Contract sprayers and growers with small, steep or wet fields need to treat crops where a tractor cannot go. They want a battery-powered, multi-rotor spraying drone that folds for the road. One operator brings it in a pick-up, beside generator, chargers and chemical, and flies it all day in short trips with several batteries. It is sold through farm dealers, who also repair it, so ordinary tools must do and worn pieces must come off singly.

It works in spray mist, dust and sun, carries liquid fertiliser as well as pesticide, and is hosed down every evening. It must take the ISO-coded 110 degree fan tips that dealers stock. We expect to build 600 a year.

| Need | Target or limit |
|---|---|
| Liquid carried | 12 litres, 16 kg as fertiliser |
| Flying time, loaded hover | 9 minutes |
| Power in that hover, for which the field chargers are sized | 6.2 kW |
| Mass with battery, tank empty | 26 kg at most |
| Folded size | 650 wide, 1,700 long, 650 mm high at most |
| Spray rate at 3 bar | at least 4 l/min |
| Changing tank and battery | one person, no tools, 30 s for both |
| Moving it loaded across a yard | one person, lifting 250 N at most |
| Loaded automatic landing | 0.5 m/s without damage |
| Works cost, with one battery | 3,500 dollars |

## Design

**What 16 kg of liquid asks of the rotors**

With 23.3 kg of aircraft and battery, take-off mass is 39.3 kg: 96 N a rotor in a hover. I want about twice that for gusts and for stopping a descent, so the arms are sized for 191 N.

Power sets the rotor. Four discs of 724 mm have 1.65 m² of area, and the ideal hover power is 385^1.5 / sqrt(2 x 1.225 x 1.65) = 3.8 kW. With blades at 70% and motors and controllers at 87%, that becomes 6.2 kW. Rotors of 600 mm would need 3.8 x 724 / 600 = 4.6 kW ideal, or about 7.5 kW from the battery. Larger ones need more torque and reach further back when folded.

Six rotors would soften the loss of a motor. They also add two arms, hinges and motors, which works against the cost aim and the folded size. With four, one failed motor brings the aircraft down, so it may fly only where nobody is below. The flight controller keeps it inside a fence set for each field, 30 m from people, holds it to 6 m/s and to 5 m above the ground, and stops all motors once it tips past 60 degrees. Until then the other rotors may add 2 m/s, by my estimate. Down a slope of 30 degrees it falls for 1.6 s and comes down 8 x 1.6 = 13 m further on; the satellite position may be 3 m out, and the rest is for tumbling on. Fence and motor stop are to be tested over empty ground first. The operator must land it when anyone walks in; strips beside roads and houses may stay unsprayed. Whether the buyer takes that is still open; if not, six rotors must be worked out.

**Motor and battery**

At 3,500 rpm each shaft takes 5.4 kW / 4 / 366 rad/s = 3.7 N m. A direct-drive outrunner rated at 4.75 N m, 7.8 peak, does this at 78% of its rating. Doubling the thrust doubles the torque to about 7.4 N m, within the peak, for seconds only. A half-empty pack gives only 17 kg a rotor, 1.7 times the hover; whether that masters gusts has to be tested. No gearbox is needed. Two 6901 bearings carry the 12 mm shaft, whose head and end screw clamp bell, spacer and inner rings together.

The 14-cell, 22 Ah pack holds 51.8 x 22 = 1,140 Wh. Nine minutes at 6.2 kW use 930 Wh, or 82%.

**A tank hung through the frame**

The liquid must sit near the rotors' middle, or the trim changes as it empties. The tank's middle is about 30 mm ahead of it, so a full load moves the balance by 16 x 30 / 39.3 = 12 mm. The battery goes behind the tank, the electronics in the nose.

A tank standing wholly on the deck would put its handle near 770 mm. Instead it drops through an opening and rests by its shoulder on four rubber pads, with the handle at 556 mm.

Two 2.5 mm aluminium decks are screwed to 16 x 50 hollow beams. Carbon sheet would be lighter, but laser-cut 6061 serves the cost aim and the mass limit leaves room for it. The beams are sawn 6063 profile, and one drilling pattern fits either side.

**Arms that fold past one another**

Four equal arms on the diagonals would root the rear pair at the tail, and take their leads and hoses past tank and battery bays. I root the front pair in the nose and the rear pair beside the tank, so all four open toward the nose bay. Fold to rotor is then 487 mm in front and 715 mm behind. The rear arms swing back 41 degrees into cradles on the beams; the front arms follow through 124 degrees and clip to posts. Folded, the aircraft is about 545 mm wide over the front pods and 1,475 mm long from wheels to rear blade tips.

The price is the rear fold's bending: 191 N x 0.715 m = 137 N m. The arms are bought carbon tubes, 40 x 37 mm. At the socket's mouth the stress is 191 x 625 / 1,683 mm³ = 71 MPa. Pin holes just inside the mouth raise it locally, so the drilled tube's strength has to be confirmed. Aluminium tubes of that section would weigh about 1.7 times as much.

**A joint that opens by hand but does not rattle**

A hinge pin alone leaves play. Here the root and the arm's socket each carry half of a shallow cone, and a threaded sleeve draws them together. A conical spigot seats at the joint face, and an 8 mm pin turns in flanged bushes. If the pin took all the bending, its bushes, 26.5 mm apart, would each see 5.2 kN, or 68 MPa on 8 x 9.5 mm. Cone and spigot share it. About seven turns free the sleeve, without tools.

Roots and sockets are investment castings in A356, turned and reamed at the seats. At 1,200 of each root and 2,400 sockets a year, this saves milling them from solid. One socket serves all four arms.

**Leads and hoses through a 124 degree fold**

Power leads, throttle cable and spray hose run inside the tubes. A lead that crosses the joint 43 mm from the pin needs 2 x 43 x sin 62 = 76 mm more when folded. The front leads have 636 mm for a way of 548 mm, so 88 mm lies in long turns in the tube. Slit rubber grommets close the pods after the leads are in.

Two pairs of 8 AWG leads run from the battery socket inside the side beams to the distribution board, with 60 A in each pair in a hover. Pulling the battery isolates everything.

**Spraying under the rotors**

Eight 015 tips pass 0.59 l/min each at 3 bar, 4.7 l/min in all. Two diaphragm pumps of 2.5 l/min feed four tips each, one pump a side. One large pump would stop both sides if it failed. From the Y fitting under the deck, one unbroken hose reaches each nozzle valve, so no joint can leak in the electronics bay or a pod. The drop tubes hang in rubber boots that give way to a knock.

**Changing tank and battery**

Screws or straps would cost time, so both loads drop in and snap under spring-steel strips, which a thumb bends aside. A funnel leads the tank's self-closing valve onto its coupling. The battery runs on acetal rails with 0.3 mm of play, and its socket's blades float, so the contacts do not carry its shaking.

At 600 a year a blow mould is hard to pay back, so the tank is rotomoulded HDPE with a turned neck welded in.

**Landing and wheeling**

Bent 18 x 2.5 mm tubes form front legs and skids. A moulded bracket on each side joins them and forms a wheel's fork. The wheels clear the ground by 13 mm until the tail is lifted by about 10 degrees. Lifting there takes 385 x 353 / 723 = 188 N with a full tank. With the arms folded, the balance lies about 90 mm further back, and it takes 385 x 443 / 723 = 236 N. Carrying handles alone would need two people.

**Other pieces at this volume**

Blades, pod covers, wheel brackets and handle are moulded in PA6-GF30; canopy and tail cover in PC-ABS. These shapes repay their tools through the 2,400 blades of each hand and the fastening features moulded in. Pods are cast aluminium, because the controller sheds its heat into their wall. Sheet brackets and latches are laser cut, and bent where needed, so they need no tools of their own. Stators, magnet rings, controllers, pumps, battery, nozzles and radio gear are bought.

**Assembly and service**

Beams, roots, pumps and boards go on the lower deck first. Leads are drawn through the beams before the upper deck closes. Arms with their motors are then pinned on, leads and hoses drawn through, and the covers fitted. Rotor heads go on last, after the motors' directions are checked. A dealer can change a blade, a nozzle or a skid without opening the electronics bay.

**Check against the brief**

- Liquid: about 12 litres to the brim, with nothing to spare; to be measured on the first tanks, and the head raised if they fall short.
- Nine minutes and 6.2 kW: to be tested in flight. The sum just reaches 6.2 kW without the pumps' 0.12 kW, and leaves 18% in a new pack; if flight or ageing takes more, better blades or a larger pack are needed.
- Mass: met, 23.3 kg against 26 kg.
- Folded size: met, about 545 x 1,475 x 556 mm against 650 x 1,700 x 650 mm.
- Spray rate: 4.7 l/min by the tips' rating; to be tested with the hoses' losses.
- Fan tips: the nozzles take 110-015 tips; the fit of dealers' other tips is to be tested.
- Tank and battery in 30 s: to be tested.
- One person moving it: not met yet. The force is within the limit at the skids' heels, 188 N with the arms spread and 236 N folded, the latter to be weighed, but the grip is low. Spread, the front nozzles touch the ground at about 17 degrees of tilt; folded, the rear rotors hang where the operator would stand. A drawbar that clamps round both heels must bring the grip up to hand height and behind the rotors; its length and the skids' bending have to be worked out, and the wheeling then tested.
- Hosing down: to be tested. The canopy is open round the arms, so the boards behind it come varnished on both faces, all but their sockets and terminals. These need covers, or the openings seals, not in the model yet.
- Mist, dust, sun and fertiliser: not shown. Bearing seals and sun-proof plastics have to be specified, and bronze, brass and hoses tried in the liquids.
- Dealers' repairs: partly shown. Blades, nozzles and skids unscrew with ordinary tools; for motor bearings, set in retaining compound, and soldered controllers a way has to be worked out.
- Landing at 0.5 m/s: to be tested. By my estimate a loaded drop at 1 m/s bends the tubes; I keep them light and rely on the controlled landing.
- Works cost: not costed. Aluminium decks, the rotomoulded tank, the common socket and four rotors serve it.

Three more weak spots. With the aircraft tied down at full thrust, the rear root's tongue may set slightly at its edge, so the first rear arm is proof-loaded. Losing an arm means a crash, so the tongue must also be thickened until full thrust leaves no set, with a margin to be worked out; the sleeve may grow with it, and then the socket and the front root too. The front root's 4 mm neck is hard to feed in casting, so the first ones are X-rayed. The front hoses bend tightly at the fold and need a folding test.

Open points, not yet in the model that follows:
- Rear root's tongue: holds up release.
- Covers or seals for the boards, bearing seals and sun-proof plastics: hold up release.
- Four rotors or six: the buyer's answer on unsprayed strips is needed before release.
- Drawbar: the airframe can be released without it, unless the skids prove too weak, but no aircraft is sold before it works.

design.py (build123d, millimetres) builds the pieces and their assembly, and ends with product, the parts list, where each made piece names the folder of its shop programs. Its other words: bodies: what moves as one, the first standing still; joins: how the copies of a body hold; joints: a tree, each at 0 in the pose drawn; stops: copies that meet at the end of a range; order: each copy with the way it comes from, and how far; show: about six seconds of the product at work; limbs: a latch, tab or flap that bends as part of its piece; carries: the load of its use; yearly: how many are made in a year; spec: the ratings, loads, sizes and flows of such a product; drives: what moves each axis; tools: tool points with their payload; balances: it walks, flies, swims or balances; harnesses: wires and cables with their ends, holds and runs, cut to length. Part 1 of 4:

FILE: design.py
"""Folding four-rotor crop sprayer. The nose points to -y; the aircraft's left is +x."""

from functools import cache
from math import asin, atan2, cos, degrees, radians, sin, sqrt, tan

from build123d import *


# ---------------------------------------------------------------- layout
ROTOR_XY = 1600 / 2 * cos(radians(45))
ARM_Z = 343  # the arms' axes above the floor; heights of frame and pods count from here
SIDES = (1, -1)
HEADING = {"front": -35, "rear": 55}
REACH = {"front": 487, "rear": 715}  # fold to rotor
ARMS = [("front", 1), ("front", -1), ("rear", 1), ("rear", -1)]
ARM_NAMES = ["front left", "front right", "rear left", "rear right"]
ROTOR_ANGLES = [56, 132, 140, 40]
SPINS = [-1, 1, 1, -1]  # 1 is anticlockwise from above
TUBE_D, TUBE_BORE, TUBE_SEAT = 40, 37, 40.3  # glass beads in the epoxy keep the carbon off the aluminium
CLEAR = {3: 3.4, 4: 4.5, 5: 5.5}
PITCH = {3: 0.5, 4: 0.7, 5: 0.8, 6: 1}
DRAFT = 1.5
RUBBER_GRIP = 1  # by which a cut rubber plug is larger than its hole
CLINCH = {3: (4.2, 6.3, 1.5), 4: (5.4, 7.9, 2)}  # self-clinching nuts: hole, body, height

# ---------------------------------------------------------------- frame
DECK_T, GAP = 2.5, 50
FLOOR, CEILING = -GAP / 2, GAP / 2
BELLY, TOP = FLOOR - DECK_T, CEILING + DECK_T
BEAM_W, BEAM_WALL, BEAM_FLANGE = 16, 2, 6.5
BEAM_X = 107
BAY_X = BEAM_X - BEAM_W / 2
CROSS_Y = (-151, 85)
SIDE_BEAM_Y = (CROSS_Y[0] - BEAM_W / 2, 182)
BEAM_SEAL, LEAD_Z, DATA_Z, COAX_Z = 3, (-11, -2), 6, 12
CROSS_SCREW_X = {1: (-60, 60), -1: (-60, -20, 20, 60)}  # from above, from below
SIDE_SCREW_Y = {1: (CROSS_Y[0], -70, 10, 100, 164), -1: (-70, 10, 70, 170)}  # the last from below holds up the shelf of the battery socket
DECK_EDGE = [(28, -326, 10), (115, -304, 10), (127, -236, 40), (144.5, -69, 2), (184, -69, 7), (184, -52, 7), (168, -32, 6), (136, -11.5, 6), (117, -11.5, 8)]
TAIL_Y = (183, 230)
TAIL_EDGE = [(115, TAIL_Y[0], 3), (115, 202, 20), (102, TAIL_Y[1], 8)]
NOSE_WINDOW = [(68, -298, 10), (72, -212, 8), (108, -198, 8), (108, -170, 8), (66, -170, 6), (56, -162, 6)]  # both boards come out through it
PAD = (40, 14, 4)
SEAT_PAD_Y = (-42, 38)
SEAT_PAD_X = 108
# acetal guides: thickness, width, lower and upper end, lead-in
TANK_GUIDE, SHORT_GUIDE, BATTERY_GUIDE = (4, 24, (-66, 29), 4), (4, 24, (-26, 29), 4), (8, 16, (FLOOR + 0.2, CEILING - 0.2), 0)
GUIDE_X, GUIDE_Y, GUIDE_SCREW_Z, SUNK_HEAD = 44, (-85, 30), 20.75, 6.72
ACCESS_HOLE = 9
CRADLE_Y, CRADLE_REACH, CRADLE_W, CRADLE_D, CRADLE_MOUTH = 164, 29, 22, 54, 34
CRADLE_FOOT, CRADLE_SCREW = (5, 36), (CEILING - BEAM_FLANGE / 2, 14.3)  # thickness, length; across, along

# ---------------------------------------------------------------- arm fold: x along the arm, y to the side it folds to
PIN_Y, PIN_D, KNUCKLE_R = 33, 8, 11
KNUCKLE_H, FORK_H = 34, 50
BUSH_D, BUSH_L, BUSH_FLANGE_D, BUSH_FLANGE = 10, 9.5, 15, 1
FORK_GAP = KNUCKLE_H + 2 * BUSH_FLANGE + 0.4
FORK_FLOOR, FORK_WALL, FORK_R = -KNUCKLE_R - 0.5, PIN_Y - KNUCKLE_R - 1.5, 3.5
CABLE_BORE, NECK_D, HEAD_L, TIE_TAB = 32, 40, 10, 10
BARREL_D, CONE_X, CONE_D, CONE_STOCK = 49.6, (22, 32), (50.4, 48.6), 0.6
TONGUE_BORE, TONGUE_PLAY, BUTT_GAP = 40, 0.3, 0.4
NOSE_D, NOSE_X, NOSE_BORE = (36, 34.6), (-5, 6), 31  # the fold's second seat, at the joint face
NOSE_LIP_R, SEAT_LIP_R = 1.5, 1  # leads and hose of a folded front arm bend over these two mouths
ROOT_L = {"front": 95, "rear": 38}
ROOT_LUG_T, ROOT_LUG_Y = 17, 8  # the hinge lug: its thickness, and where it leaves the barrel
ROOT_BOSS_D, ROOT_BOSS_Y, ROOT_BOSS_X = 11, 20, (6, 26)  # from the root's inner end
DOWEL_D, DOWEL_L, DOWEL_BOSS_D, DOWEL_GRIP, DOWEL_PLAY = 4, 8, 9, 0.02, 0.05
LOCK_D, LOCK_PITCH, LOCK_X = 48, 2, (37, 58)
GROOVE_X, COLLAR_D, SOCKET_L, SOCKET_FLOOR = (34, 37), 45, 90, 40
SOCKET_PIN_X, TUBE_PIN_D = 72, 3  # M3 screws pin the bonded tube, and their heads keep the sleeve on
SLEEVE_X, SLEEVE_D, SLEEVE_THREAD_X, SLEEVE_TRAVEL = (21, 55), 58, 40, 14.5
FLUTES, FLUTE_R, FLUTE_DEPTH = 18, 4, 1.2
FRONT_FOLD = 124
CLIP_X, CLIP_W, CLIP_D, CLIP_BOLT_Y, CLIP_LUG_H = 219, 26, 47, -28, 10
JAW, JAW_H, JAW_MOUTH, POST_D = (-19, 45), 46, 8.4, 10

# ---------------------------------------------------------------- pod and motor: z along the shaft
POD_D, POD_WALL, POD_Z, POD_DECK = 90, 3, (-10, 23), (16, 19)
POD_SOCKET_D, POD_SOCKET_X, POD_TUBE_X, POD_PIN_X, POD_PAD = 46, (-90, -33), -45, -80, 23.5
INLET_D, INLET_X, INLET_SEAL, LEAD_WAY, HOSE_WAY = 30, -39, 8, (-6.5, -1), (5.5, 3)
SLIT = 0.3  # a grommet's slits, through which the leads are laid in; they close as it is pressed home
COVER_Z, COVER_D, COVER_WALL, COVER_BOSS_D, COVER_BOSS_Z = -24, 72, 2.5, 30, -36
COVER_SCREWS = [(0, 29), (0, -29)]
MOTOR_SCREW_R = 18
MOTOR_SCREWS = [at for s in SIDES for at in ((s * MOTOR_SCREW_R, 0), (0, s * MOTOR_SCREW_R))]
ESC_SCREWS, ESC_FACE, ESC_Z, GAP_PAD = [(31, -12), (31, 12)], 6, (-20, 14), 1
PHASE_HOLE, PHASE_HOLE_D = (-23, 23), 17
DRAINS, DRAIN_W = (0, 100, -100), 6
SPIGOT_D, SHAFT_D = 28, 12
BEARING_D, BEARING_W, BEARING_Z = 24, 6, (19, 36)  # 6901
BEARING_SEAT = BEARING_D - 0.01  # K7
CARRIER_Z = (17, BEARING_Z[1] + BEARING_W)
STATOR_D, STATOR_BORE, STATOR_Z, SLOTS, END_TURN = 80, 44, (24, 44), 36, 2.5
KEY_D, KEY_L, KEY_JUT, KEY_ANGLE, KEY_Z = 3, 8, 1.5, 45, 33
YOKE_D, MAGNETS, AIR_GAP = 87, 42, 0.5
BELL_Z, BELL_TOP, BELL_BOSS_D = (24, 50), 2.5, 38
VENTS, VENT_D, VENT_R = 8, 16, 31
SHAFT_HEAD_D, SHAFT_HEAD_H = 16, 3

# ---------------------------------------------------------------- rotor
PIVOT_R, HUB_W, HUB_D, HUB_H, BLOCK_W, STEM_W = 27, 30, 40, 11, 22, 38
BLADE_ROOT_D, BLADE_ROOT_T, BLADE_BUSH_D, SHIM, CAP_T = 28, 8, 10, 0.5, 3
BLADE_PLAY, BLADE_RING, BLADE_GROOVE = 0.5, (14, 2), (13.4, 18.8, 1.1)  # an O-ring under the root, squeezed by a fifth, brakes the blade
BLOCK_H = BLADE_ROOT_T + 2 * SHIM + BLADE_PLAY
HUB_SCREWS = [(15 * cos(radians(a)), 15 * sin(radians(a))) for a in (65, 115, 245, 295)]  # four M4 on a 30 circle
SHOULDER_D, SHOULDER_L = 6, 16
WING_T = SHOULDER_L - BLOCK_H - CAP_T  # the ground shoulder passes through plate, blade and the hub's wing
BLADE_FOLD = 96
BLADE_SKIN, CORING_W, CORING_PITCH, CORING_END, CORING_LAND = 3.3, 1.7, 4.6, 84, 2.6  # slots core the root from below
# A rotor lifts 9.8 kg at 3500 rpm and 3.7 N m; at full throttle, 19.5 kg at 4900 rpm on a charged pack and 17 kg at 4600 rpm on a half-empty one.
# Each bell is balanced with its magnets in, by putty inside the skirt, and blades are paired by moment to 10 g mm
# from the pivot: station, leading edge, trailing edge, pitch angle, thickness, thickness of the edges, camber
BLADE_ROWS = [(6, 12, -12, 0, 7.6, 6.6, 0), (22, 13, -13, 3, 7.2, 5.2, 0), (55, 16, -21, 16, 5.4, 1.8, 1.5), (90, 19, -30, 20, 4.5, 1, 3.2),
              (120, 20, -32, 19, 3.9, 0.9, 3.4), (170, 18, -29, 15, 3.4, 0.9, 3), (230, 15, -23, 12, 2.8, 0.9, 2.4), (285, 12, -17, 10, 2.2, 0.9, 1.8),
              (320, 9, -11, 9, 1.8, 0.9, 1.2), (335, 5, -9, 8.5, 1.5, 0.9, 0.7)]
AEROFOIL = [(0, 0, 0), (0.1, 0.6, 0.3), (0.33, 0.66, 0.34), (0.68, 0.45, 0.14), (1, 0, 0)]  # share of chord, of thickness above and below

# ---------------------------------------------------------------- spray drop
DROP_D, DROP_WALL, DROP_Z, DROP_PITCH, DROP_THREAD = 13, 1.5, (-48, -135), 1, 10
BARB_Z = DROP_Z[1] + 12  # the hose runs unbroken down the tube to the valve's barb
BOOT_D, BOOT_END = 20, -88
VALVE_Z, OUTLET_Z, BRANCH_Z, BRANCH_ANGLE, BRANCH_L = -172, -197, -226, 42, 36
BAYONET_LUG, BAYONET_WINDOW, BAYONET_H, BAYONET_TURN = 5, 12, 4, 30

# ---------------------------------------------------------------- landing gear, heights from the floor
LEG_D, LEG_WALL, LEG_BEND, TRACK = 18, 2.5, 45, 228
LEG_SOCKET, LEG_BOLT_DEPTHS = (24, 75, 26), (30, 48, 66)  # the bolts stand well inside the mouth, where the socket has taken the tube's bending
LEG_MOUTHS = [(-175, 1), (152, -1)]  # place, and the way into the socket
LEG_BOLT_Y = [[y + way_in * depth for depth in LEG_BOLT_DEPTHS] for y, way_in in LEG_MOUTHS]
LEG_Z = ARM_Z + BELLY - LEG_SOCKET[2] / 2
LEG_Y = -305
FRONT_LEG = [(TRACK, LEG_Y, 96), (TRACK, LEG_Y, 172), (BEAM_X, -284, LEG_Z), (BEAM_X, LEG_MOUTHS[0][0] + LEG_SOCKET[1], LEG_Z)]
SKID = [(TRACK, -276, 13), (TRACK, 390, 8.7), (TRACK, 367, 106), (BEAM_X, 180, LEG_Z), (BEAM_X, LEG_MOUTHS[1][0] - LEG_SOCKET[1], LEG_Z)]
AXLE, AXLE_D, WHEEL_D, TYRE_W, RIM_D, RIM_W = (-353, 62), 8, 98, 30, 54, 22
BRACKET_H, BRACKET_WALL, BRACKET_SLEEVE_D, BRACKET_SLEEVE_Y = 20, 3, 24.6, (-246, -174)
BRACKET_EDGE = [(-321, 135, 5), (-290, 135, 5), (-279, 78, 90), (-244, 40, 8), (-244, 0, 4), (-290, 0, 30), (-326, 31, 20),
                (-381, 59, 15), (-321, 102, 30)]
BRACKET_WINDOWS = [[(-318, 72, 2), (-300, 72, 2), (-309, 90, 2)], [(-318, 65, 2), (-309, 46, 2), (-300, 65, 2)]]
LEG_BOLT_Z, SKID_BOLT_Y, BRACKET_SEAT = (105, 123), -260, 12
NUT_TRAP = 7.1
BRACKET_LUG, BRACKET_LUG_H = (-210, 32), 4

# ---------------------------------------------------------------- canopy: corners of its facets on the left side
CANOPY_WALL, CANOPY_RIM = 2.5, -31
CORNER = {"chin": (30, -346, CANOPY_RIM), "jaw": (123, -315, CANOPY_RIM), "lip": (29, -344, 8), "cheek": (120, -312, 38), "nose": (0, -309, 69),
          "brow": (102, -267, 105), "crown": (76, -164, 142), "nape": (80, -150, 144), "temple": (106, -150, 132),
          "hem": (153, -74, CANOPY_RIM), "waist": (150.5, -74, 25)}
CROSS_FACETS = [("chin", "lip"), ("lip", "nose"), ("brow", "nose"), ("brow", "crown"), ("crown", "nape")]
SIDE_FACETS = [("chin", "jaw", "cheek"), ("lip", "cheek", "nose"), ("nose", "cheek", "brow"), ("brow", "crown", "temple"),
               ("cheek", "waist", "brow"), ("jaw", "hem", "waist")]
CANOPY_BACK = [(-75, -40), (-74, 25), (-46, 73), (-103, 77), (-150, 134), (-151, 200)]
ARM_OPENING = [(-309, -40), (-304, 8), (-280, 31), (-226, 28), (-186, -40)]
CANOPY_SCREW = (-174, -8)
CANOPY_RIB_Y, CANOPY_RIB_X = -112, 55
ANGLE_T, ANGLE_W, ANGLE_FOOT, ANGLE_H, ANGLE_HOLE = 2, 14, 18, 25, 12  # canopy bracket
SPLASH_Y, SPLASH_T, SPLASH_FOOT, SEAL_T, SEAL_W = -145, 1, 11.5, 8, 9  # a wall and a foam seal close the canopy's back
SPLASH_ARCH = [(140, TOP), (105.2, 131.4), (78.5, 143.2)]  # the canopy squeezes the foam by about 1.5
TAIL_Z, TAIL_WALL, TAIL_SCREWS = (21, 12), 2, [(-58, 216), (58, 216)]
AERIAL_X, AERIAL_Z = 86, 2

# ---------------------------------------------------------------- tank: height, half width, front, back, front radius, back radius
TANK_WALL = 3
TANK_SEAT = TOP + PAD[2]
TANK_WELL = [(-183, 78, -70, 61, 30, 22), (-143, 90, -133.5, 68, 38, 26), (TANK_SEAT + 12, 93, -136.5, 71, 41, 29)]  # 2.5 clear of the guides
TANK_HEAD = [(TANK_SEAT, 122, -141, 88, 60, 32), (122, 117, -139, 83, 58, 34), (154, 93, -126, 75, 46, 30)]
TANK_PARTING = TANK_SEAT + 4.5
TANK_TOP = TANK_HEAD[-1][0]
FILLER_Y, FILLER_D, FILLER_PITCH, FILLER_H, FILLER_BORE, FILLER_HOLE = 36, 62, 2, 19, 44, 50
CAP_D, CAP_H, CAP_WALL, CAP_RUN_OUT = 67.5, 21, 2.5, 3
STRAINER_LIP, GASKET_T, GASKET_SHUT, VENT_HOLE = (49, 1.5), 2, 1.6, 5
HANDLE_Y, HANDLE_DEPTH, HANDLE_SCREW_X, HANDLE_FOOT = -58, 26, 54, 4
HANDLE_EDGE = [(-45, 0, 3), (-32, 0, 3), (-30, 38, 5), (30, 38, 5), (32, 0, 3), (45, 0, 3), (41, 57, 9), (-41, 57, 9)]
SUMP_Y, SUMP_D, POCKET_D, POCKET_H = 8, 24, (70, 46), 42  # the valve stands in a pocket of the floor, which leads the tank onto its coupling
SUMP_Z = TANK_WELL[0][0] + POCKET_H
CHANNEL_X, CHANNEL_W, CHANNEL_Y, CATCH_Y = -44, 50, 73, 84  # the latch's channel in the tank's back, and the rib that it catches
HANGER_Y, HANGER_Z, HANGER_W, HANGER_T = 77, -210, (140, 56), 3  # the coupling's bracket
COUPLING_SCREWS = [(0, SUMP_Y + s * 14) for s in SIDES]
COUPLING_D, COUPLING_PORT = 40, (36, SUMP_Y, HANGER_Z + 12)
SUCTION_HOSE, SPRAY_HOSE, PUSH_IN = (12, 8), (8, 6), (18, 14)  # a suction hose's push-in socket: body, depth

# ---------------------------------------------------------------- battery, pumps and electronics
BATTERY_X, BATTERY_Y, BATTERY_Z, LEDGE_H = 92, (94, 181), (-175, 63), 9.4
RAIL_Y, RAIL_PLAY = sum(BATTERY_Y) / 2, 0.3
LATCH_W, LATCH_T, LATCH_WINDOW, LATCH_REACH, LATCH_TAIL, LATCH_BAR = 42, 1, 24, 78, 5.5, 8
LATCH_SCREW_X, LATCH_TAB, LATCH_LEAN, CATCH_W, CATCH_PLAY = 9, 26, 28, 18, 2.4
BATTERY_LATCH_Z = -19
PLUG_X, PLUG_Y, PLUG_W, PLUG_TOP, PLUG_BLADES = 36, 202, 28, 23.5, [-25, -15, -5, 5, 15, 25]
PLUG_PINS = [(s * 32, PLUG_Y) for s in SIDES]
PLUG_SCREWS = [(-26, PLUG_Y), (26, PLUG_Y)]
PUMP_X, PUMP_Z, PUMP_PORT_Y, PUMP_FEET_Y, PUMP_HEAD = 58, -76, -196, (-294, -165), 50
PUMP_FOOT = 7
PORT_THREAD, PORT_PITCH = 12, 1.5
WYE_PITCH, WYE_H, HOSE_HOLE = 18, 18, 12  # every joint of the plumbing lies under the deck
METER_L, METER_HEADING, METER_MOUTH = 23, 55, 28
RADAR_Y, RADAR_W, RADAR_SCREWS = -284, 54, [(-16, -305), (16, -305)]
GROMMETS, GROMMET_HOLE = [(14, -221), (-14, -221)], 20
BOARD_T, BOARD_STANDOFF = 1.6, 8
BOARD_Z = BELLY + BOARD_STANDOFF
POWER_BOARD, POWER_BOARD_Y = (100, 64), -266
HUB_BOARD, HUB_BOARD_Y = (88, 44), -186
BOARD_MARGIN, TERMINAL_H = 4.5, 10
BATTERY_TERMINALS = [(s * x, y) for s in SIDES for x, y in ((37, 16), (22, 24))]  # plus, minus
ARM_OUTLETS = [(s * x, y) for x, y in ((40, -9), (26, -3)) for s in SIDES]
HUB_SOCKETS = {
    "J1": ((36, -7), ["THR1", "GND"]), "J2": ((-36, -7), ["THR2", "GND"]), "J3": ((36, 5), ["THR3", "GND"]), "J4": ((-36, 5), ["THR4", "GND"]),
    "J5": ((18, -14), ["SPEED_L", "GND"]), "J6": ((-18, -14), ["SPEED_R", "GND"]),
    "J7": ((29, -14), ["SENS_5V", "FLOW_L", "GND"]), "J8": ((-29, -14), ["SENS_5V", "FLOW_R", "GND"]),
    "J9": ((6, -14), ["SENS_5V", "CAN_H", "CAN_L", "GND"]), "J10": ((-6, -14), ["SENS_5V", "EMPTY", "GND"]), "J11": ((-24, 13), ["CAN_H", "CAN_L", "GND"]),
    "J12": ((0, 0), ["+5V", "+5V", "THR2", "THR4", "FLOW_R", "SPEED_R", "EMPTY", "GND", "CAN_H", "CAN_L", "SPEED_L", "FLOW_L", "THR1", "THR3", "GND"]),
    "J13": ((-10, 13), ["+5V", "+5V", None, None, "GND", "GND"]),  # Pixhawk power port, its sense pins unused; only supply leads have six ways
}
TRAY_T, TRAY_LIFT = 2, 30
TRAY_Z = TOP + TRAY_LIFT + TRAY_T
TRAY_POSTS = [(s * x, y) for s in SIDES for x, y in ((82, -278), (82, -164))]
TRAY_EDGE, TRAY_WINDOW = [(90, -285, 7), (98, -230, 20), (98, -157, 7)], [(34, -224, 8), (34, -184, 8)]
FOAM = (34, 34, 2)
MODULE_Z = TRAY_Z + FOAM[2]
CONTROLLER, CONTROLLER_AT = (64, 42, 16), (0, -254)
MODULE, POWER_AT, RADIO_AT = (38, 52, 15), (-72, -204), (72, -204)
GNSS_AT, GNSS_D, GNSS_MAST = (0, -173), 44, 36


# ================================================================ sketches and features that many pieces use
CUT = Mode.SUBTRACT


def mirrored(half):
    """A symmetric outline from its +x half."""
    return [*half, *((-x, *rest) for x, *rest in reversed(half))]


def outline(corners, plane=Plane.XY, inset=0.0):
    """A face from corners (u, v) or (u, v, radius), its edges moved in by inset."""
    points = [Vector(c[0], c[1]) for c in corners]
    hand = 1 if sum(a.cross(b).Z for a, b in zip(points, points[1:] + points[:1])) > 0 else -1
    runs = []
    for k, (corner, p) in enumerate(zip(corners, points)):
        u, v = (p - points[k - 1]).normalized(), (points[(k + 1) % len(points)] - p).normalized()
        p += Vector(0, 0, hand).cross(u + v) * (inset / (1 + u.dot(v)))
        if len(corner) < 3:
            runs.append([p])
            continue
        r = max(corner[2] - inset * (1 if u.cross(v).Z * hand > 0 else -1), 0.5)
        half = radians(u.get_angle(v)) / 2
        runs.append([p - u * r * tan(half), p + (v - u).normalized() * r * (1 / cos(half) - 1), p + v * r * tan(half)])
    edges = []
    for run, following in zip(runs, runs[1:] + runs[:1]):
        edges += [Edge.make_three_point_arc(*run)] if len(run) > 1 else []
        edges.append(Edge.make_line(run[-1], following[0]))
    return plane * Face(Wire(edges))


def prism(corners, z0, z1, plane=Plane.XY, mode=Mode.ADD):
    extrude(outline(corners, plane.offset(z0)), z1 - z0, dir=plane.z_dir, mode=mode)


def drafted(corners, z0, z1, inset=0.0, draft=DRAFT, mode=Mode.ADD):
    """A prism that narrows from z0 to z1."""
    lean = abs(z1 - z0) * tan(radians(draft))
    loft([outline(corners, Plane.XY.offset(z0), inset), outline(corners, Plane.XY.offset(z1), inset + lean)], ruled=True, mode=mode)


def turned(profile, axis=Axis.Z, mode=Mode.ADD):
    """A body of revolution from corners (diameter, place along the axis[, radius])."""
    plane = Plane.XZ if axis == Axis.Z else Plane.YX
    revolve(outline([(d / 2, *rest) for d, *rest in profile], plane), axis, mode=mode)


def round_bar(d, start, end, end_d=None):
    axis = Vector(end) - Vector(start)
    plane = Plane(start, z_dir=axis)
    return Solid.make_cone(d / 2, end_d / 2, axis.length, plane) if end_d else Solid.make_cylinder(d / 2, axis.length, plane)


def rod(d, start, end, mode=Mode.ADD, end_d=None):
    add(round_bar(d, start, end, end_d), mode=mode)


def posts(d, places, z0, z1, mode=Mode.ADD, end_d=None):
    add([round_bar(d, (x, y, z0), (x, y, z1), end_d) for x, y in places], mode=mode)


def disc(d, z0, z1, mode=Mode.ADD):
    posts(d, [(0, 0)], z0, z1, mode)


def oblong(x, y, r=None):
    return [(u, v, r) if r else (u, v) for u, v in ((x[0], y[0]), (x[1], y[0]), (x[1], y[1]), (x[0], y[1]))]


def block(x, y, z, r=None, mode=Mode.ADD):
    prism(oblong(x, y, r), *z, mode=mode)


def span(width, middle=0.0):
    return middle - width / 2, middle + width / 2


def hexagon_corners(flats):
    r = flats / 2 / cos(radians(30))
    return [(-r * sin(radians(a)), r * cos(radians(a))) for a in range(0, 360, 60)]


def make_ring(d, bore, height):
    with BuildPart() as ring:
        turned(oblong((bore, d), (0, height)))
    return ring.part


# ================================================================ places
BODY = Pos(0, 0, ARM_Z)
FLIP = Rot(180, 0, 0)


def spot(place, *point):
    return tuple((place * Pos(*point)).position)


def way(place, *direction):
    return tuple(Vector(spot(place, *direction)) - place.position)


PODS = [Pos(s * ROTOR_XY, ROTOR_XY * (1 if end == "rear" else -1), ARM_Z) * Rot(0, 0, 90 + s * (HEADING[end] - 90)) for end, s in ARMS]
FOLDS = [pod * Pos(-REACH[end], 0, 0) for pod, (end, s) in zip(PODS, ARMS)]
HINGES = [fold * Rot(90 - 90 * s, 0, 0) for fold, (end, s) in zip(FOLDS, ARMS)]  # the right side's fittings are the left's, turned over
PINS = [fold * Pos(0, s * PIN_Y, 0) for fold, (end, s) in zip(FOLDS, ARMS)]
ROTORS = [Pos(pod.position) * Rot(0, 0, angle) for pod, angle in zip(PODS, ROTOR_ANGLES)]
PIVOTS = [rotor * Rot(0, 0, a) * Pos(PIVOT_R, 0, BELL_Z[1] + HUB_H) for rotor in ROTORS for a in (0, 180)]
DROPS = [Pos(pod.position) * Rot(0, 0, 90 - 90 * s) for pod, (end, s) in zip(PODS, ARMS)]
BRANCHES = [Pos(0, 0, BRANCH_Z) * Rot(0, 180 - s * BRANCH_ANGLE, 0) for s in SIDES]
NOZZLES = [drop * branch * Pos(0, 0, BRANCH_L) for drop in DROPS for branch in BRANCHES]
BRACKETS = [Plane.YZ.offset(s * TRACK).location for s in SIDES]
WHEELS = [bracket * Pos(*AXLE) for bracket in BRACKETS]
PUMPS = [BODY * Pos(s * PUMP_X, PUMP_PORT_Y, PUMP_Z) for s in SIDES]
WYES = [pump * Pos(0, 0, PUMP_HEAD / 2) for pump in PUMPS]
HOSE_HOLES = [(s * PUMP_X, y) for y in span(WYE_PITCH, PUMP_PORT_Y) for s in SIDES]
METERS = [pump * Pos(0, 0, -PUMP_HEAD / 2) * Rot(0, 0, -s * METER_HEADING) for pump, s in zip(PUMPS, SIDES)]
METER_INLET = Pos(0, 0, -METER_L) * Rot(-90, 0, 0)
FILLER = BODY * Pos(0, FILLER_Y, TANK_TOP + FILLER_H)
CAP = FILLER * Pos(0, 0, GASKET_SHUT)
TANK_LATCH, BATTERY_LATCH = (BODY * Plane(at, (-1, 0, 0), (0, 1, 0)).location
                             for at in ((CHANNEL_X, CROSS_Y[1] - BEAM_W / 2 - LATCH_T, GUIDE_SCREW_Z), (0, PLUG_Y + PLUG_W / 2, BATTERY_LATCH_Z)))
LATCH_SCREWS = [(s * LATCH_SCREW_X, 0) for s in SIDES]
KEY = Rot(0, 0, KEY_ANGLE) * Pos(STATOR_BORE / 2 + KEY_JUT - KEY_L, 0, KEY_Z) * Rot(0, 90, 0)
CRADLES = [BODY * Pos(s * (BEAM_X + BEAM_W / 2), CRADLE_Y, 0) * Rot(0, 0, 90 - 90 * s) * Rot(90, 0, 0) for s in SIDES]
CRADLE_SCREWS = [(s * CRADLE_SCREW[0], t * CRADLE_SCREW[1]) for s in SIDES for t in SIDES]
AERIALS = [Pos(s * AERIAL_X, TAIL_Y[1] - (AERIAL_Z - FLOOR) * tan(radians(DRAFT)), AERIAL_Z) * Rot(DRAFT - 90, 0, 0) for s in SIDES]


def root_bosses(end):
    return [(x - ROOT_L[end], s * ROOT_BOSS_Y) for x in ROOT_BOSS_X for s in SIDES]


def root_dowels(end):
    return [(x - ROOT_L[end], 0) for x in ROOT_BOSS_X]


def board_holes(size, y=0.0):
    return [(s * (size[0] / 2 - BOARD_MARGIN), y + t * (size[1] / 2 - BOARD_MARGIN)) for s in SIDES for t in SIDES]


def on_skid(y):
    """The skid's centre line at y, as (y, height)."""
    (_, y0, z0), (_, y1, z1) = SKID[:2]
    return y, z0 + (z1 - z0) * (y - y0) / (y1 - y0)


def facet(*points):
    """The canopy's plane through three corners, facing outward."""
    a, b, c = map(Vector, points)
    normal = (b - a).cross(c - a)
    return Plane(a, z_dir=normal if normal.dot(a - Vector(0, -200, 0)) > 0 else -normal)


def canopy_fixing(side):
    """The screw's place on the canopy's flank, and the heel of its bracket on the lower deck."""
    flank = facet(*((side * x, y, z) for x, y, z in map(CORNER.get, SIDE_FACETS[-1])))
    screw = flank.intersect(Axis((0, *CANOPY_SCREW), (1, 0, 0)))
    uphill = flank.z_dir.cross(Vector(0, 0, 1)).cross(flank.z_dir).normalized()
    inside = screw - flank.z_dir * CANOPY_WALL
    rise = (inside.Z - FLOOR) / uphill.Z
    heel = Plane(inside - uphill * rise, x_dir=(flank.z_dir.X, flank.z_dir.Y, 0), z_dir=(0, 0, 1))
    return Plane(screw, z_dir=flank.z_dir).location, heel.location, rise, degrees(asin(flank.z_dir.Z))


CANOPY_SCREWS, ANGLES, (ANGLE_RISE, _), (ANGLE_LEAN, _) = zip(*map(canopy_fixing, SIDES))
ANGLE_SCREWS = [spot(angle, -ANGLE_HOLE, 0, 0)[:2] for angle in ANGLES]
ROOT_SCREWS = [spot(fold, x, y, 0)[:2] for fold, (end, s) in zip(FOLDS, ARMS) for x, y in root_bosses(end)]
ROOT_DOWELS = [spot(fold, x, y, 0)[:2] for fold, (end, s) in zip(FOLDS, ARMS) for x, y in root_dowels(end)]
STOW_POSTS = [spot(hinge * Pos(0, PIN_Y) * Rot(0, 0, FRONT_FOLD), CLIP_X + JAW[0], JAW[1] - PIN_Y, 0)[:2] for hinge in HINGES[:2]]
BEAM_SCREWS = {face: [(s * BEAM_X, y) for s in SIDES for y in SIDE_SCREW_Y[face]] + [(x, y) for y in CROSS_Y[:2 if face > 0 else 1] for x in CROSS_SCREW_X[face]] for face in SIDES}
WALL_SCREWS = [at for at in BEAM_SCREWS[1] if at[1] == CROSS_Y[0]]
DECK_SCREWS = [at for at in BEAM_SCREWS[1] if at not in WALL_SCREWS]
HANGER_SCREWS = [(x, CROSS_Y[1]) for x in CROSS_SCREW_X[-1]]
LEG_BOLTS = [(s * BEAM_X, y) for s in SIDES for row in LEG_BOLT_Y for y in row]
BRACKET_BOLTS = [*((LEG_Y, z) for z in LEG_BOLT_Z), on_skid(SKID_BOLT_Y)]
PUMP_SCREWS = [(s * PUMP_X, y) for s in SIDES for y in PUMP_FEET_Y]
BOARD_POSTS = board_holes(POWER_BOARD, POWER_BOARD_Y) + board_holes(HUB_BOARD, HUB_BOARD_Y)
# A rear arm folds until its tube lies in the cradle.
TO_CRADLE = Vector(spot(CRADLES[0], CRADLE_REACH, 0, 0)) - PINS[2].position
REAR_FOLD = degrees(atan2(TO_CRADLE.Y, TO_CRADLE.X) + asin(PIN_Y / TO_CRADLE.length)) - HEADING["rear"]
TANK_BAY_Y = (CROSS_Y[0] + BEAM_W / 2, CROSS_Y[1] - BEAM_W / 2)
PADS = [Pos(s * SEAT_PAD_X, y, TOP) * Rot(0, 0, 90) for s in SIDES for y in SEAT_PAD_Y]
# A guide's x stands off its beam, into the bay.
TANK_GUIDES = [*(BODY * Pos(s * BAY_X, y) * Rot(0, 0, 90 + 90 * s) for s in SIDES for y in GUIDE_Y), *(BODY * Pos(s * GUIDE_X, TANK_BAY_Y[0]) * Rot(0, 0, 90) for s in SIDES)]
REAR_GUIDE = BODY * Pos(0, TANK_BAY_Y[1]) * Rot(0, 0, -90)
BATTERY_GUIDES = [BODY * Pos(s * BAY_X, RAIL_Y) * Rot(0, 0, 90 + 90 * s) for s in SIDES]


# ================================================================ frame
def make_lower_deck():
    through = (0, DECK_T, CUT)
    with BuildPart() as deck:
        prism(mirrored([*DECK_EDGE, (DECK_EDGE[-1][0], TAIL_EDGE[1][1], 20), TAIL_EDGE[2]]), 0, DECK_T)
        block(span(2 * BAY_X), TANK_BAY_Y, (0, DECK_T), 4, CUT)
        block(span(2 * BAY_X - 6), (CROSS_Y[1] + BEAM_W / 2, SIDE_BEAM_Y[1]), (0, DECK_T), 4, CUT)
        posts(CLEAR[5], ROOT_SCREWS + STOW_POSTS + BEAM_SCREWS[-1] + HANGER_SCREWS + LEG_BOLTS, *through)
        posts(CLEAR[4], RADAR_SCREWS + PLUG_SCREWS + ANGLE_SCREWS, *through)
        posts(GROMMET_HOLE, GROMMETS, *through)
        posts(HOSE_HOLE, HOSE_HOLES, *through)
        posts(DOWEL_D + DOWEL_PLAY, ROOT_DOWELS, *through)
        posts(CLINCH[4][0], PUMP_SCREWS, *through)
        posts(CLINCH[3][0], BOARD_POSTS + TAIL_SCREWS, *through)
    return deck.part


def make_upper_deck():
    through = (0, DECK_T, CUT)
    with BuildPart() as deck:
        prism(mirrored([*DECK_EDGE, (DECK_EDGE[-1][0], SIDE_BEAM_Y[1], 3), (BAY_X - 3, SIDE_BEAM_Y[1], 3), (BAY_X - 3, CROSS_Y[1] + BEAM_W / 2, 4)]), 0, DECK_T)
        block(span(2 * BAY_X), TANK_BAY_Y, (0, DECK_T), 4, CUT)
        prism(mirrored(NOSE_WINDOW), 0, DECK_T, mode=CUT)
        posts(CLEAR[5], ROOT_SCREWS + STOW_POSTS + BEAM_SCREWS[1], *through)
        posts(DOWEL_D + DOWEL_PLAY, ROOT_DOWELS, *through)
        posts(ACCESS_HOLE, RADAR_SCREWS, *through)
        posts(CLEAR[3], TRAY_POSTS, *through)
    return deck.part


BEAM_OUTSIDE = oblong(span(BEAM_W), span(GAP), 1)
BEAM_INSIDE = oblong(span(BEAM_W - 2 * BEAM_WALL), span(GAP - 2 * BEAM_FLANGE), 2)
BEAM_GROMMET_EDGE = oblong(span(BEAM_W - 2 * BEAM_WALL + RUBBER_GRIP), span(GAP - 2 * BEAM_FLANGE + RUBBER_GRIP), 2.5)
BEAM_WAYS = {**dict.fromkeys(LEAD_Z, 6.1), DATA_Z: 2.9, COAX_Z: 1.8}
BEAM_GROMMET_Y = (SIDE_BEAM_Y[1] - BEAM_SEAL / 2, SIDE_BEAM_Y[0] + BEAM_SEAL / 2)
SIDE_BEAM_TAPS = {1: SIDE_SCREW_Y[1], -1: [*SIDE_SCREW_Y[-1], *LEG_BOLT_Y[0], *LEG_BOLT_Y[1]]}
# M3 in both flanks, so one beam serves either side: place along the beam, height
SIDE_FLANK_TAPS = [(CRADLE_Y + along, z) for z, along in CRADLE_SCREWS] + [(y, s * GUIDE_SCREW_Z) for y in (*GUIDE_Y, RAIL_Y) for s in SIDES]
CROSS_FLANK_TAPS = [(y, s * GUIDE_SCREW_Z) for y in (-GUIDE_X, 0, GUIDE_X) for s in SIDES] + [(x - CHANNEL_X, GUIDE_SCREW_Z) for x, _ in LATCH_SCREWS]
FLANK_TAP = 7
CROSS_BEAM_Y = span(2 * BAY_X - 0.4)


def beam(ends, taps, flank_taps):
    """A hollow profile along y, tapped M5 into its thick flanges and M3 across them."""
    with BuildPart() as profile:
        prism(BEAM_OUTSIDE, -ends[1], -ends[0], Plane.XZ)
        prism(BEAM_INSIDE, -ends[1], -ends[0], Plane.XZ, CUT)
        for face, places in taps.items():
            posts(5, [(0, y) for y in places], 0, face * CEILING, CUT)
        for s in SIDES:
            for d, depth in ((3, FLANK_TAP), (3 - PITCH[3], FLANK_TAP + 2)):
                add([round_bar(d, (s * BEAM_W / 2, *at), (s * (BEAM_W / 2 - depth), *at)) for at in flank_taps], mode=CUT)
    return profile.part


def make_side_beam():
    """The battery leads run inside."""
    return beam(SIDE_BEAM_Y, SIDE_BEAM_TAPS, SIDE_FLANK_TAPS)


def make_cross_beam():
    return beam(CROSS_BEAM_Y, CROSS_SCREW_X, CROSS_FLANK_TAPS)


def make_beam_grommet():
    """Closes a beam's mouth, and holds the leads that run inside apart. It is slit to each hole, and goes in after them."""
    with BuildPart() as grommet:
        prism(BEAM_GROMMET_EDGE, 0, BEAM_SEAL)
        for z, d in BEAM_WAYS.items():
            posts(d, [(0, z)], 0, BEAM_SEAL, CUT)
            block((0, BEAM_W), span(SLIT, z), (0, BEAM_SEAL), mode=CUT)
    return grommet.part


def guide(thickness, width, ends, lead_in):
    with BuildPart() as strip:
        prism([(0, ends[0]), (thickness, ends[0]), (thickness, ends[1] - lead_in), (0, ends[1])], *span(width), Plane.XZ)
        for z in span(2 * GUIDE_SCREW_Z):
            rod(CLEAR[3], (0, 0, z), (thickness, 0, z), CUT)
            rod(SUNK_HEAD, (thickness, 0, z), (thickness - (SUNK_HEAD - 3) / 2, 0, z), CUT, 3)
    return strip.part


def make_bay_pad():
    with BuildPart() as pad:
        block(span(PAD[0]), span(PAD[1]), (0, PAD[2]), 3)
    return pad.part


def make_module_pad():
    with BuildPart() as pad:
        block(span(FOAM[0]), span(FOAM[1]), (0, FOAM[2]), 3)
    return pad.part


def tapped_bar(d, length, thread, depth):
    """A round bar, chamfered and tapped at both ends."""
    with BuildPart() as bar:
        Cylinder(d / 2, length)
        chamfer(bar.edges().filter_by(GeomType.CIRCLE), 0.4)
        disc(thread - PITCH[thread], *span(length), CUT)
        for s in SIDES:
            disc(thread, s * length / 2, s * (length / 2 - depth), CUT)
    return bar.part


POST_BAR = (POST_D, GAP, 5, 12)
AXLE_BAR = (AXLE_D, 2 * (BRACKET_H - BRACKET_WALL), 4, 10)


def make_stowage_post():
    return tapped_bar(*POST_BAR)


def make_tray():
    with BuildPart() as tray:
        prism(mirrored(TRAY_EDGE), 0, TRAY_T)
        prism(mirrored(TRAY_WINDOW), 0, TRAY_T, mode=CUT)
        posts(CLEAR[3], [*TRAY_POSTS, GNSS_AT], 0, TRAY_T, CUT)
    return tray.part


HANGER_ENDS = (SUMP_Y - 24, CROSS_Y[1] + 7.5)
HANGER_TAPER = (BELLY - 20, HANGER_Z + 20)
HANGER_WINDOW = (-95, 60)  # height, diameter


def make_coupling_bracket():
    t, (toe, heel) = HANGER_T, HANGER_ENDS
    with BuildPart() as bracket:
        prism([(heel, BELLY), (HANGER_Y - t, BELLY, 2 * t), (HANGER_Y - t, HANGER_Z, t), (toe, HANGER_Z), (toe, HANGER_Z - t),
               (HANGER_Y, HANGER_Z - t, 2 * t), (HANGER_Y, BELLY - t, t), (heel, BELLY - t)], *span(HANGER_W[0]), Plane.YZ)
        prism(mirrored([(HANGER_W[1] / 2, HANGER_Z - t), (HANGER_W[1] / 2, HANGER_TAPER[1]), (HANGER_W[0] / 2, HANGER_TAPER[0]), (HANGER_W[0] / 2, BELLY)]),
              -heel, -toe, Plane.XZ, Mode.INTERSECT)
        rod(HANGER_WINDOW[1], (0, HANGER_Y - t, HANGER_WINDOW[0]), (0, HANGER_Y, HANGER_WINDOW[0]), CUT)
        posts(CLEAR[5], HANGER_SCREWS, BELLY - t, BELLY, CUT)
        posts(CLEAR[4], COUPLING_SCREWS, HANGER_Z - t, HANGER_Z, CUT)
    return bracket.part


def make_canopy_bracket():
    t, leg = ANGLE_T, Rot(0, -ANGLE_LEAN, 0)
    inner = -t / cos(radians(ANGLE_LEAN)) - t * tan(radians(ANGLE_LEAN))
    with BuildPart() as bracket:
        prism([(-ANGLE_FOOT, 0), (0, 0, 2 * t), spot(leg, 0, 0, ANGLE_H)[::2], spot(leg, -t, 0, ANGLE_H)[::2], (inner, t, t), (-ANGLE_FOOT, t)], *span(ANGLE_W), Plane.XZ)
        posts(CLINCH[4][0], [(-ANGLE_HOLE, 0)], 0, t, CUT)
        rod(CLINCH[4][0], spot(leg, 0, 0, ANGLE_RISE), spot(leg, -t, 0, ANGLE_RISE), CUT)
    return bracket.part


def latch_flat(length):
    """A strip with a window; y is up from its screws. The load pulls along the strip, so it cannot spring it open."""
    with BuildSketch() as flat:
        add(outline(oblong(span(LATCH_W), (-LATCH_TAIL, length), 4)))
        add(outline(oblong(span(LATCH_WINDOW), (7, LATCH_REACH), 2)), mode=CUT)
        with Locations(*LATCH_SCREWS):
            Circle(CLEAR[3] / 2, mode=CUT)
    return flat.sketch


def make_battery_latch():
    with BuildPart() as latch:
        extrude(latch_flat(LATCH_REACH + 2 * LATCH_BAR), LATCH_T, dir=(0, 0, 1))
    return latch.part


LATCH_KNEE, LATCH_BEND = LATCH_REACH + LATCH_BAR, 4 * LATCH_T


def make_tank_latch():
    """The tank's rib rides down the leaning thumb tab and pushes the strip aside."""
    t, tab = LATCH_T, Pos(0, LATCH_KNEE) * Rot(LATCH_LEAN, 0, 0)
    with BuildPart() as latch:
        prism([(-LATCH_TAIL, 0), (LATCH_KNEE, 0, LATCH_BEND + t), spot(tab, 0, LATCH_TAB, 0)[1:], spot(tab, 0, LATCH_TAB, t)[1:],
               (LATCH_KNEE - t * tan(radians(LATCH_LEAN / 2)), t, LATCH_BEND), (-LATCH_TAIL, t)], *span(LATCH_W), Plane.YZ)
        fillet(latch.edges().filter_by(lambda e: abs(e.length - t) < 0.001 and not 0 < e.center().Y < LATCH_KNEE + 5), 4)
        block(span(LATCH_WINDOW), (7, LATCH_REACH), (0, t), 2, CUT)
        posts(CLEAR[3], LATCH_SCREWS, 0, t, CUT)
    return latch.part


SPLASH_EDGE = [(130, TOP + 18), (101.5, 128, 4), (77.5, 139, 8)]

def make_splash_wall():
    """Keeps what is spilt at the filler off the electronics; its foot is bedded in sealant."""
    t, back = SPLASH_T, SPLASH_Y + SPLASH_T
    with BuildPart() as wall:
        prism([(SPLASH_Y - SPLASH_FOOT, TOP), (back, TOP, 2 * t), (back, SPLASH_EDGE[-1][1]), (SPLASH_Y, SPLASH_EDGE[-1][1]), (SPLASH_Y, TOP + t, t),
               (SPLASH_Y - SPLASH_FOOT, TOP + t)], *span(2 * SPLASH_EDGE[0][0]), Plane.YZ)
        prism(mirrored([(SPLASH_EDGE[0][0], TOP), *SPLASH_EDGE]), -back, SPLASH_FOOT - SPLASH_Y, Plane.XZ, Mode.INTERSECT)
        posts(CLEAR[5], WALL_SCREWS, TOP, TOP + t, CUT)
    return wall.part


SEAL_EDGE = [*mirrored([(SPLASH_ARCH[0][0] - 0.7, TOP + 2 * SPLASH_T), *SPLASH_ARCH[1:]]),
             *reversed(mirrored([(SPLASH_ARCH[0][0] - 1.4 * SEAL_W, TOP + 2 * SPLASH_T), *((x - 0.7 * SEAL_W, z - SEAL_W) for x, z in SPLASH_ARCH[1:])]))]


def make_canopy_seal():
    with BuildPart() as seal:
        prism(SEAL_EDGE, 0, SEAL_T)
    return seal.part


# ================================================================ covers
@cache
def canopy_form(inset=0.0):
    """The faceted body that the canopy is cut from."""
    other = lambda p: (-p[0], p[1], p[2])
    planes = [facet(CORNER[a], other(CORNER[a]), CORNER[b]) for a, b in CROSS_FACETS]
    for names in SIDE_FACETS:
        planes += [facet(*(CORNER[n] for n in names)), facet(*(other(CORNER[n]) for n in names))]
    with BuildPart() as form:
        block(span(400), (-400, -30), (CANOPY_RIM, 200))
        for plane in planes:
            split(bisect_by=plane.offset(-inset), keep=Keep.BOTTOM)
    return form.part


def canopy_moulding():
    with BuildPart() as ribs:  # they stand on the upper deck
        for s in SIDES:
            drafted(oblong(span(26, s * 143), span(1.2, CANOPY_RIB_Y)), TOP, TOP + 45, draft=-0.5)
            drafted(oblong(span(1.2, s * CANOPY_RIB_X), span(30, -322)), TOP, TOP + 45, draft=-0.5)
        add(canopy_form(CANOPY_WALL / 2), mode=Mode.INTERSECT)
    with BuildPart() as canopy:
        add(canopy_form())
        add(canopy_form(CANOPY_WALL), mode=CUT)
        add(ribs.part)
        prism([*CANOPY_BACK, (0, CANOPY_BACK[-1][1]), (0, CANOPY_BACK[0][1])], -200, 200, Plane.YZ, CUT)
        for s in SIDES:
            prism(ARM_OPENING, s * 112, s * 200, Plane.YZ, CUT)
    return canopy.part


def make_canopy():
    with BuildPart() as canopy:
        add(canopy_moulding())
        for screw in CANOPY_SCREWS:
            rod(CLEAR[4], spot(screw, 0, 0, 1), spot(screw, 0, 0, -CANOPY_WALL - 1), CUT)
    return canopy.part


def tail_form(inset=0.0):
    roof = Plane((0, TAIL_Y[0], TAIL_Z[0]), z_dir=(0, TAIL_Z[0] - TAIL_Z[1], TAIL_Y[1] - TAIL_Y[0]))
    with BuildPart() as form:
        drafted(mirrored(TAIL_EDGE), FLOOR, CEILING, inset)
        split(bisect_by=roof.offset(-inset), keep=Keep.BOTTOM)
    return form.part


def tail_moulding():
    with BuildPart() as cover:
        add(tail_form())
        add(tail_form(TAIL_WALL), mode=CUT)
        posts(11, TAIL_SCREWS, FLOOR, CEILING, end_d=12.8)  # screw wells
        add(tail_form(), mode=Mode.INTERSECT)
        posts(7, TAIL_SCREWS, FLOOR + TAIL_WALL, CEILING, CUT, end_d=8.8)
        posts(CLEAR[3], TAIL_SCREWS, FLOOR, CEILING, CUT)
        drafted(oblong(span(2 * PLUG_X + 1), span(PLUG_W + 1, PLUG_Y), 3), 10, CEILING, draft=-DRAFT, mode=CUT)
        drafted(oblong(span(LATCH_W + 3), (PLUG_Y, PLUG_Y + PLUG_W / 2 + 5.5), 1.5), 10, CEILING, draft=-DRAFT, mode=CUT)  # room for the latch to bend
        for s in SIDES:
            prism([(s * 97, FLOOR), (s * 111.5, FLOOR), (s * 110.5, 17), (s * 99, 17)], -TAIL_Y[0] - 5, -TAIL_Y[0] + 1, Plane.XZ, CUT)  # way into the beam
    return cover.part


def make_tail_cover():
    with BuildPart() as cover:
        add(tail_moulding())
        for aerial in AERIALS:
            rod(6.4, spot(aerial, 0, 0, 1), spot(aerial, 0, 0, -TAIL_WALL - 1), CUT)
    return cover.part


# ================================================================ tank
def tank_section(z, half, front, back, front_r, back_r, inset):
    return outline(mirrored([(half, front, front_r), (half, back, back_r)]), Plane.XY.offset(z), inset)


def latch_channel(wall):
    """What the mould keeps out of the tank's back: a channel, with a rib in it that ends in a ledge."""
    rib, side, out = CATCH_W / 2, CHANNEL_W / 2, CHANNEL_Y + 30
    plan = [(CHANNEL_X + x, *rest) for x, *rest in mirrored([(rib, CATCH_Y, 6), (rib, CHANNEL_Y, 3), (side, CHANNEL_Y, 3), (side, out)])]
    with BuildPart() as channel:
        drafted(oblong(span(CATCH_W + 8, CHANNEL_X), (CHANNEL_Y, out - 5)), GUIDE_SCREW_Z + LATCH_REACH - CATCH_PLAY - wall, TANK_TOP + 1, -wall, -1)
        fillet(channel.edges().group_by(Axis.Z)[0].sort_by(Axis.Y)[0], 1 + wall)
        for end in (TANK_SEAT, TANK_TOP + 1):
            drafted(plan, TANK_PARTING, end, -wall, -1)
    return channel.part


@cache
def tank_form(wall=0.0):
    """The tank's outside, or with a wall the room inside."""
    level = lambda part, z: [e for e in part.edges() if abs(e.bounding_box().min.Z - z) < 0.01 and e.bounding_box().size.Z < 0.01]
    well_z = [row[0] + wall * shift for row, shift in zip(TANK_WELL, (1, 0.5, 0))]
    head_z = [row[0] + wall * shift for row, shift in zip(TANK_HEAD, (1, -0.3, -1))]
    with BuildPart() as well:
        loft([tank_section(z, *row[1:], wall * share) for z, row, share in zip(well_z, TANK_WELL, (0.6, 1, 1))], ruled=True)
        fillet(level(well, well_z[0]) + level(well, well_z[1]), 10 - wall)
        posts(POCKET_D[0] + 1.5 * wall, [(0, SUMP_Y)], well_z[0], SUMP_Z + wall, CUT, POCKET_D[1] + 1.5 * wall)
        floor, roof = well.faces().filter_by(Plane.XY).sort_by(Axis.Z)[:2]
        fillet(floor.inner_wires()[0].edges(), 6 - wall)
        fillet(well.edges().sort_by_distance(roof.edge() @ 0.5)[0], 5 + wall)
    with BuildPart() as form:
        loft([tank_section(z, *row[1:], wall * share) for z, row, share in zip(head_z, TANK_HEAD, (1, 1, 0.6))], ruled=True)
        for z, radius in zip(head_z, (4, 24, 9)):
            fillet(level(form, z), radius - wall)
        add(well.part)
        if wall:
            fillet(form.faces().filter_by(Plane.XY).sort_by(Axis.Z)[2].inner_wires()[0].edges(), wall)
        add(latch_channel(wall), mode=CUT)
    return form.part


HANDLE_SCREWS = [(s * HANDLE_SCREW_X, HANDLE_Y) for s in SIDES]
HANDLE_BOSS_HOLE, HANDLE_BOSS_H, HANDLE_BOSS_TAP = 14, 2, 10


def make_tank():
    with BuildPart() as tank:
        add(tank_form())
        add(tank_form(TANK_WALL), mode=CUT)
        posts(FILLER_HOLE, [(0, FILLER_Y)], TANK_TOP - TANK_WALL - 1, TANK_TOP, CUT)
        posts(SUMP_D, [(0, SUMP_Y)], SUMP_Z, SUMP_Z + TANK_WALL + 1, CUT)
        posts(HANDLE_BOSS_HOLE, HANDLE_SCREWS, TANK_TOP - TANK_WALL - 1, TANK_TOP, CUT)
    return tank.part


def make_tank_handle():
    """Lies on its open back; y is up on the tank."""
    wall = 2.5
    with BuildPart() as handle:
        drafted(HANDLE_EDGE, 0, HANDLE_DEPTH, draft=1)
        for s in SIDES:  # feet; their soles are flat
            loft([outline(oblong(span(26 - 2 * lean, s * (HANDLE_SCREW_X - 5)), (0, HANDLE_FOOT + 0.25 - lean)), Plane.XY.offset(z)) for z, lean in ((0, 0), (HANDLE_DEPTH, 0.5))])
        drafted(HANDLE_EDGE, 0, HANDLE_DEPTH - wall, wall, 1, CUT)
        for s in SIDES:
            rod(CLEAR[5], (s * HANDLE_SCREW_X, 0, HANDLE_DEPTH / 2), (s * HANDLE_SCREW_X, 2 * HANDLE_FOOT, HANDLE_DEPTH / 2), CUT)
    return handle.part


NECK_FLANGE_D, NECK_LAND_D, NECK_RELIEF = 65, 53, (1.5, 5)
NECK_OUTSIDE = [(NECK_LAND_D, FILLER_H), (FILLER_D - 3, FILLER_H - 1.5), (FILLER_D, FILLER_H - 3), (FILLER_D, NECK_RELIEF[0]), (NECK_FLANGE_D, NECK_RELIEF[0])]
NECK_INSIDE = [(STRAINER_LIP[0] + 0.6, FILLER_H), (STRAINER_LIP[0] + 0.6, FILLER_H - STRAINER_LIP[1]), (FILLER_BORE, FILLER_H - STRAINER_LIP[1])]
NECK_SPIGOT = [(FILLER_HOLE - 1, -TANK_WALL), (FILLER_HOLE - 0.05, 0.5 - TANK_WALL), (FILLER_HOLE - 0.05, 0)]


def make_filler_neck():
    # A turned neck, spin-welded into the tank, takes the place of a moulded thread
    with BuildPart() as neck:
        turned([*NECK_OUTSIDE, (NECK_FLANGE_D, 0), *reversed(NECK_SPIGOT), (FILLER_BORE, -TANK_WALL), *reversed(NECK_INSIDE)])
        turned(oblong((FILLER_D - 3, NECK_FLANGE_D), NECK_RELIEF), mode=CUT)
    return neck.part


def cap_moulding():
    """z = 0 is the face that presses the gasket on the neck."""
    rim, core = CAP_WALL - CAP_H, FILLER_D - FILLER_PITCH
    with BuildPart() as cap:
        turned([(0, 0), (core - 0.2, 0), (core + 0.15, rim), (CAP_D - 0.4, rim), (CAP_D, 0), (CAP_D + 5, 0), (CAP_D + 4.9, CAP_WALL, 1), (0, CAP_WALL)])
        posts(3.6, [tuple(p.position)[:2] for p in PolarLocations(CAP_D / 2 - 0.3, 12, 15).locations], 0, rim + 2, end_d=2.8)  # grip ribs
        disc(VENT_HOLE, 0, CAP_WALL, CUT)
        posts(2, [(s * 5.2, 0) for s in SIDES], 0, CAP_WALL, CUT)  # relief holes under the valve's umbrella
    return cap.part


def make_filler_cap():
    with BuildPart() as cap:
        add(cap_moulding())
        disc(FILLER_D, CAP_WALL - CAP_H, -CAP_RUN_OUT, CUT)  # M62 x 2
    return cap.part


GASKET_D = (FILLER_D - FILLER_PITCH - 0.2 + RUBBER_GRIP, FILLER_BORE)


def make_cap_gasket():
    return make_ring(*GASKET_D, GASKET_T)


# ================================================================ arm folds
def lock_cone(stock):
    """Half of it is on the root and half on the socket; each is turned from cast stock."""
    return [(BARREL_D, CONE_X[0] - 2), *((d + 2 * stock, x) for d, x in zip(CONE_D, CONE_X))]


NOSE_SEAT = [(NOSE_D[0], 0), (NOSE_D[1], NOSE_X[0]), (NOSE_D[1], NOSE_X[0] - 0.5), (CABLE_BORE, NOSE_X[0] - 2)]
ROOT_MOUTH = {"front": [(NOSE_D[0] + 3 * SEAT_LIP_R, 0), (*NOSE_SEAT[0], SEAT_LIP_R), *NOSE_SEAT[1:]], "rear": NOSE_SEAT}


def root_casting(end, stock=0.0):
    """The fixed half of a fold: neck, screw and dowel bosses, hinge lug and the half-round tongue."""
    with BuildPart() as root:
        turned([(0, -ROOT_L[end]), (NECK_D, -ROOT_L[end]), (NECK_D, -HEAD_L - 5), (BARREL_D, -HEAD_L), *lock_cone(stock), (0, CONE_X[1])], Axis.X)
        block((0, CONE_X[1]), (-TONGUE_PLAY, PIN_Y), span(SLEEVE_D), mode=CUT)
        posts(ROOT_BOSS_D, root_bosses(end), FLOOR, CEILING)
        posts(DOWEL_BOSS_D, root_dowels(end), FLOOR, CEILING)
        prism([(0, ROOT_LUG_Y), (0, PIN_Y), (-9, PIN_Y + 6), (-ROOT_LUG_T, 26), (-ROOT_LUG_T, ROOT_LUG_Y)], *span(FORK_H))
        posts(2 * KNUCKLE_R, [(0, PIN_Y)], *span(FORK_H))
        block((-ROOT_L[end] - TIE_TAB, -ROOT_L[end]), span(7), span(CABLE_BORE + 6))  # two tabs for cable ties
        rod(CABLE_BORE, (-ROOT_L[end] - TIE_TAB, 0, 0), (0, 0, 0), CUT)
        rod(TONGUE_BORE, (0, 0, 0), (CONE_X[1], 0, 0), CUT)
    return root.part


def arm_root(end):
    with BuildPart() as root:
        add(root_casting(end))
        prism(oblong((FORK_WALL, 2 * PIN_Y), span(FORK_GAP), FORK_R), FORK_FLOOR, KNUCKLE_R, Plane.YZ, CUT)
        posts(PIN_D, [(0, PIN_Y)], *span(FORK_H), CUT)
        turned([(0, NOSE_X[1]), *ROOT_MOUTH[end], (0, NOSE_SEAT[-1][1])], Axis.X, CUT)
        posts(5 - PITCH[5], root_bosses(end), FLOOR, CEILING, CUT)
        posts(DOWEL_D - DOWEL_GRIP, root_dowels(end), FLOOR, CEILING, CUT)
        for s in SIDES:
            posts(PIN_D, [(0, PIN_Y)], s * (FORK_H / 2 - 0.5), s * FORK_H / 2, CUT, PIN_D + 1)
            posts(5, root_bosses(end), s * CEILING, s * (CEILING - 12), CUT)  # M5
    return root.part


def make_front_root():
    return arm_root("front")


def make_rear_root():
    return arm_root("rear")
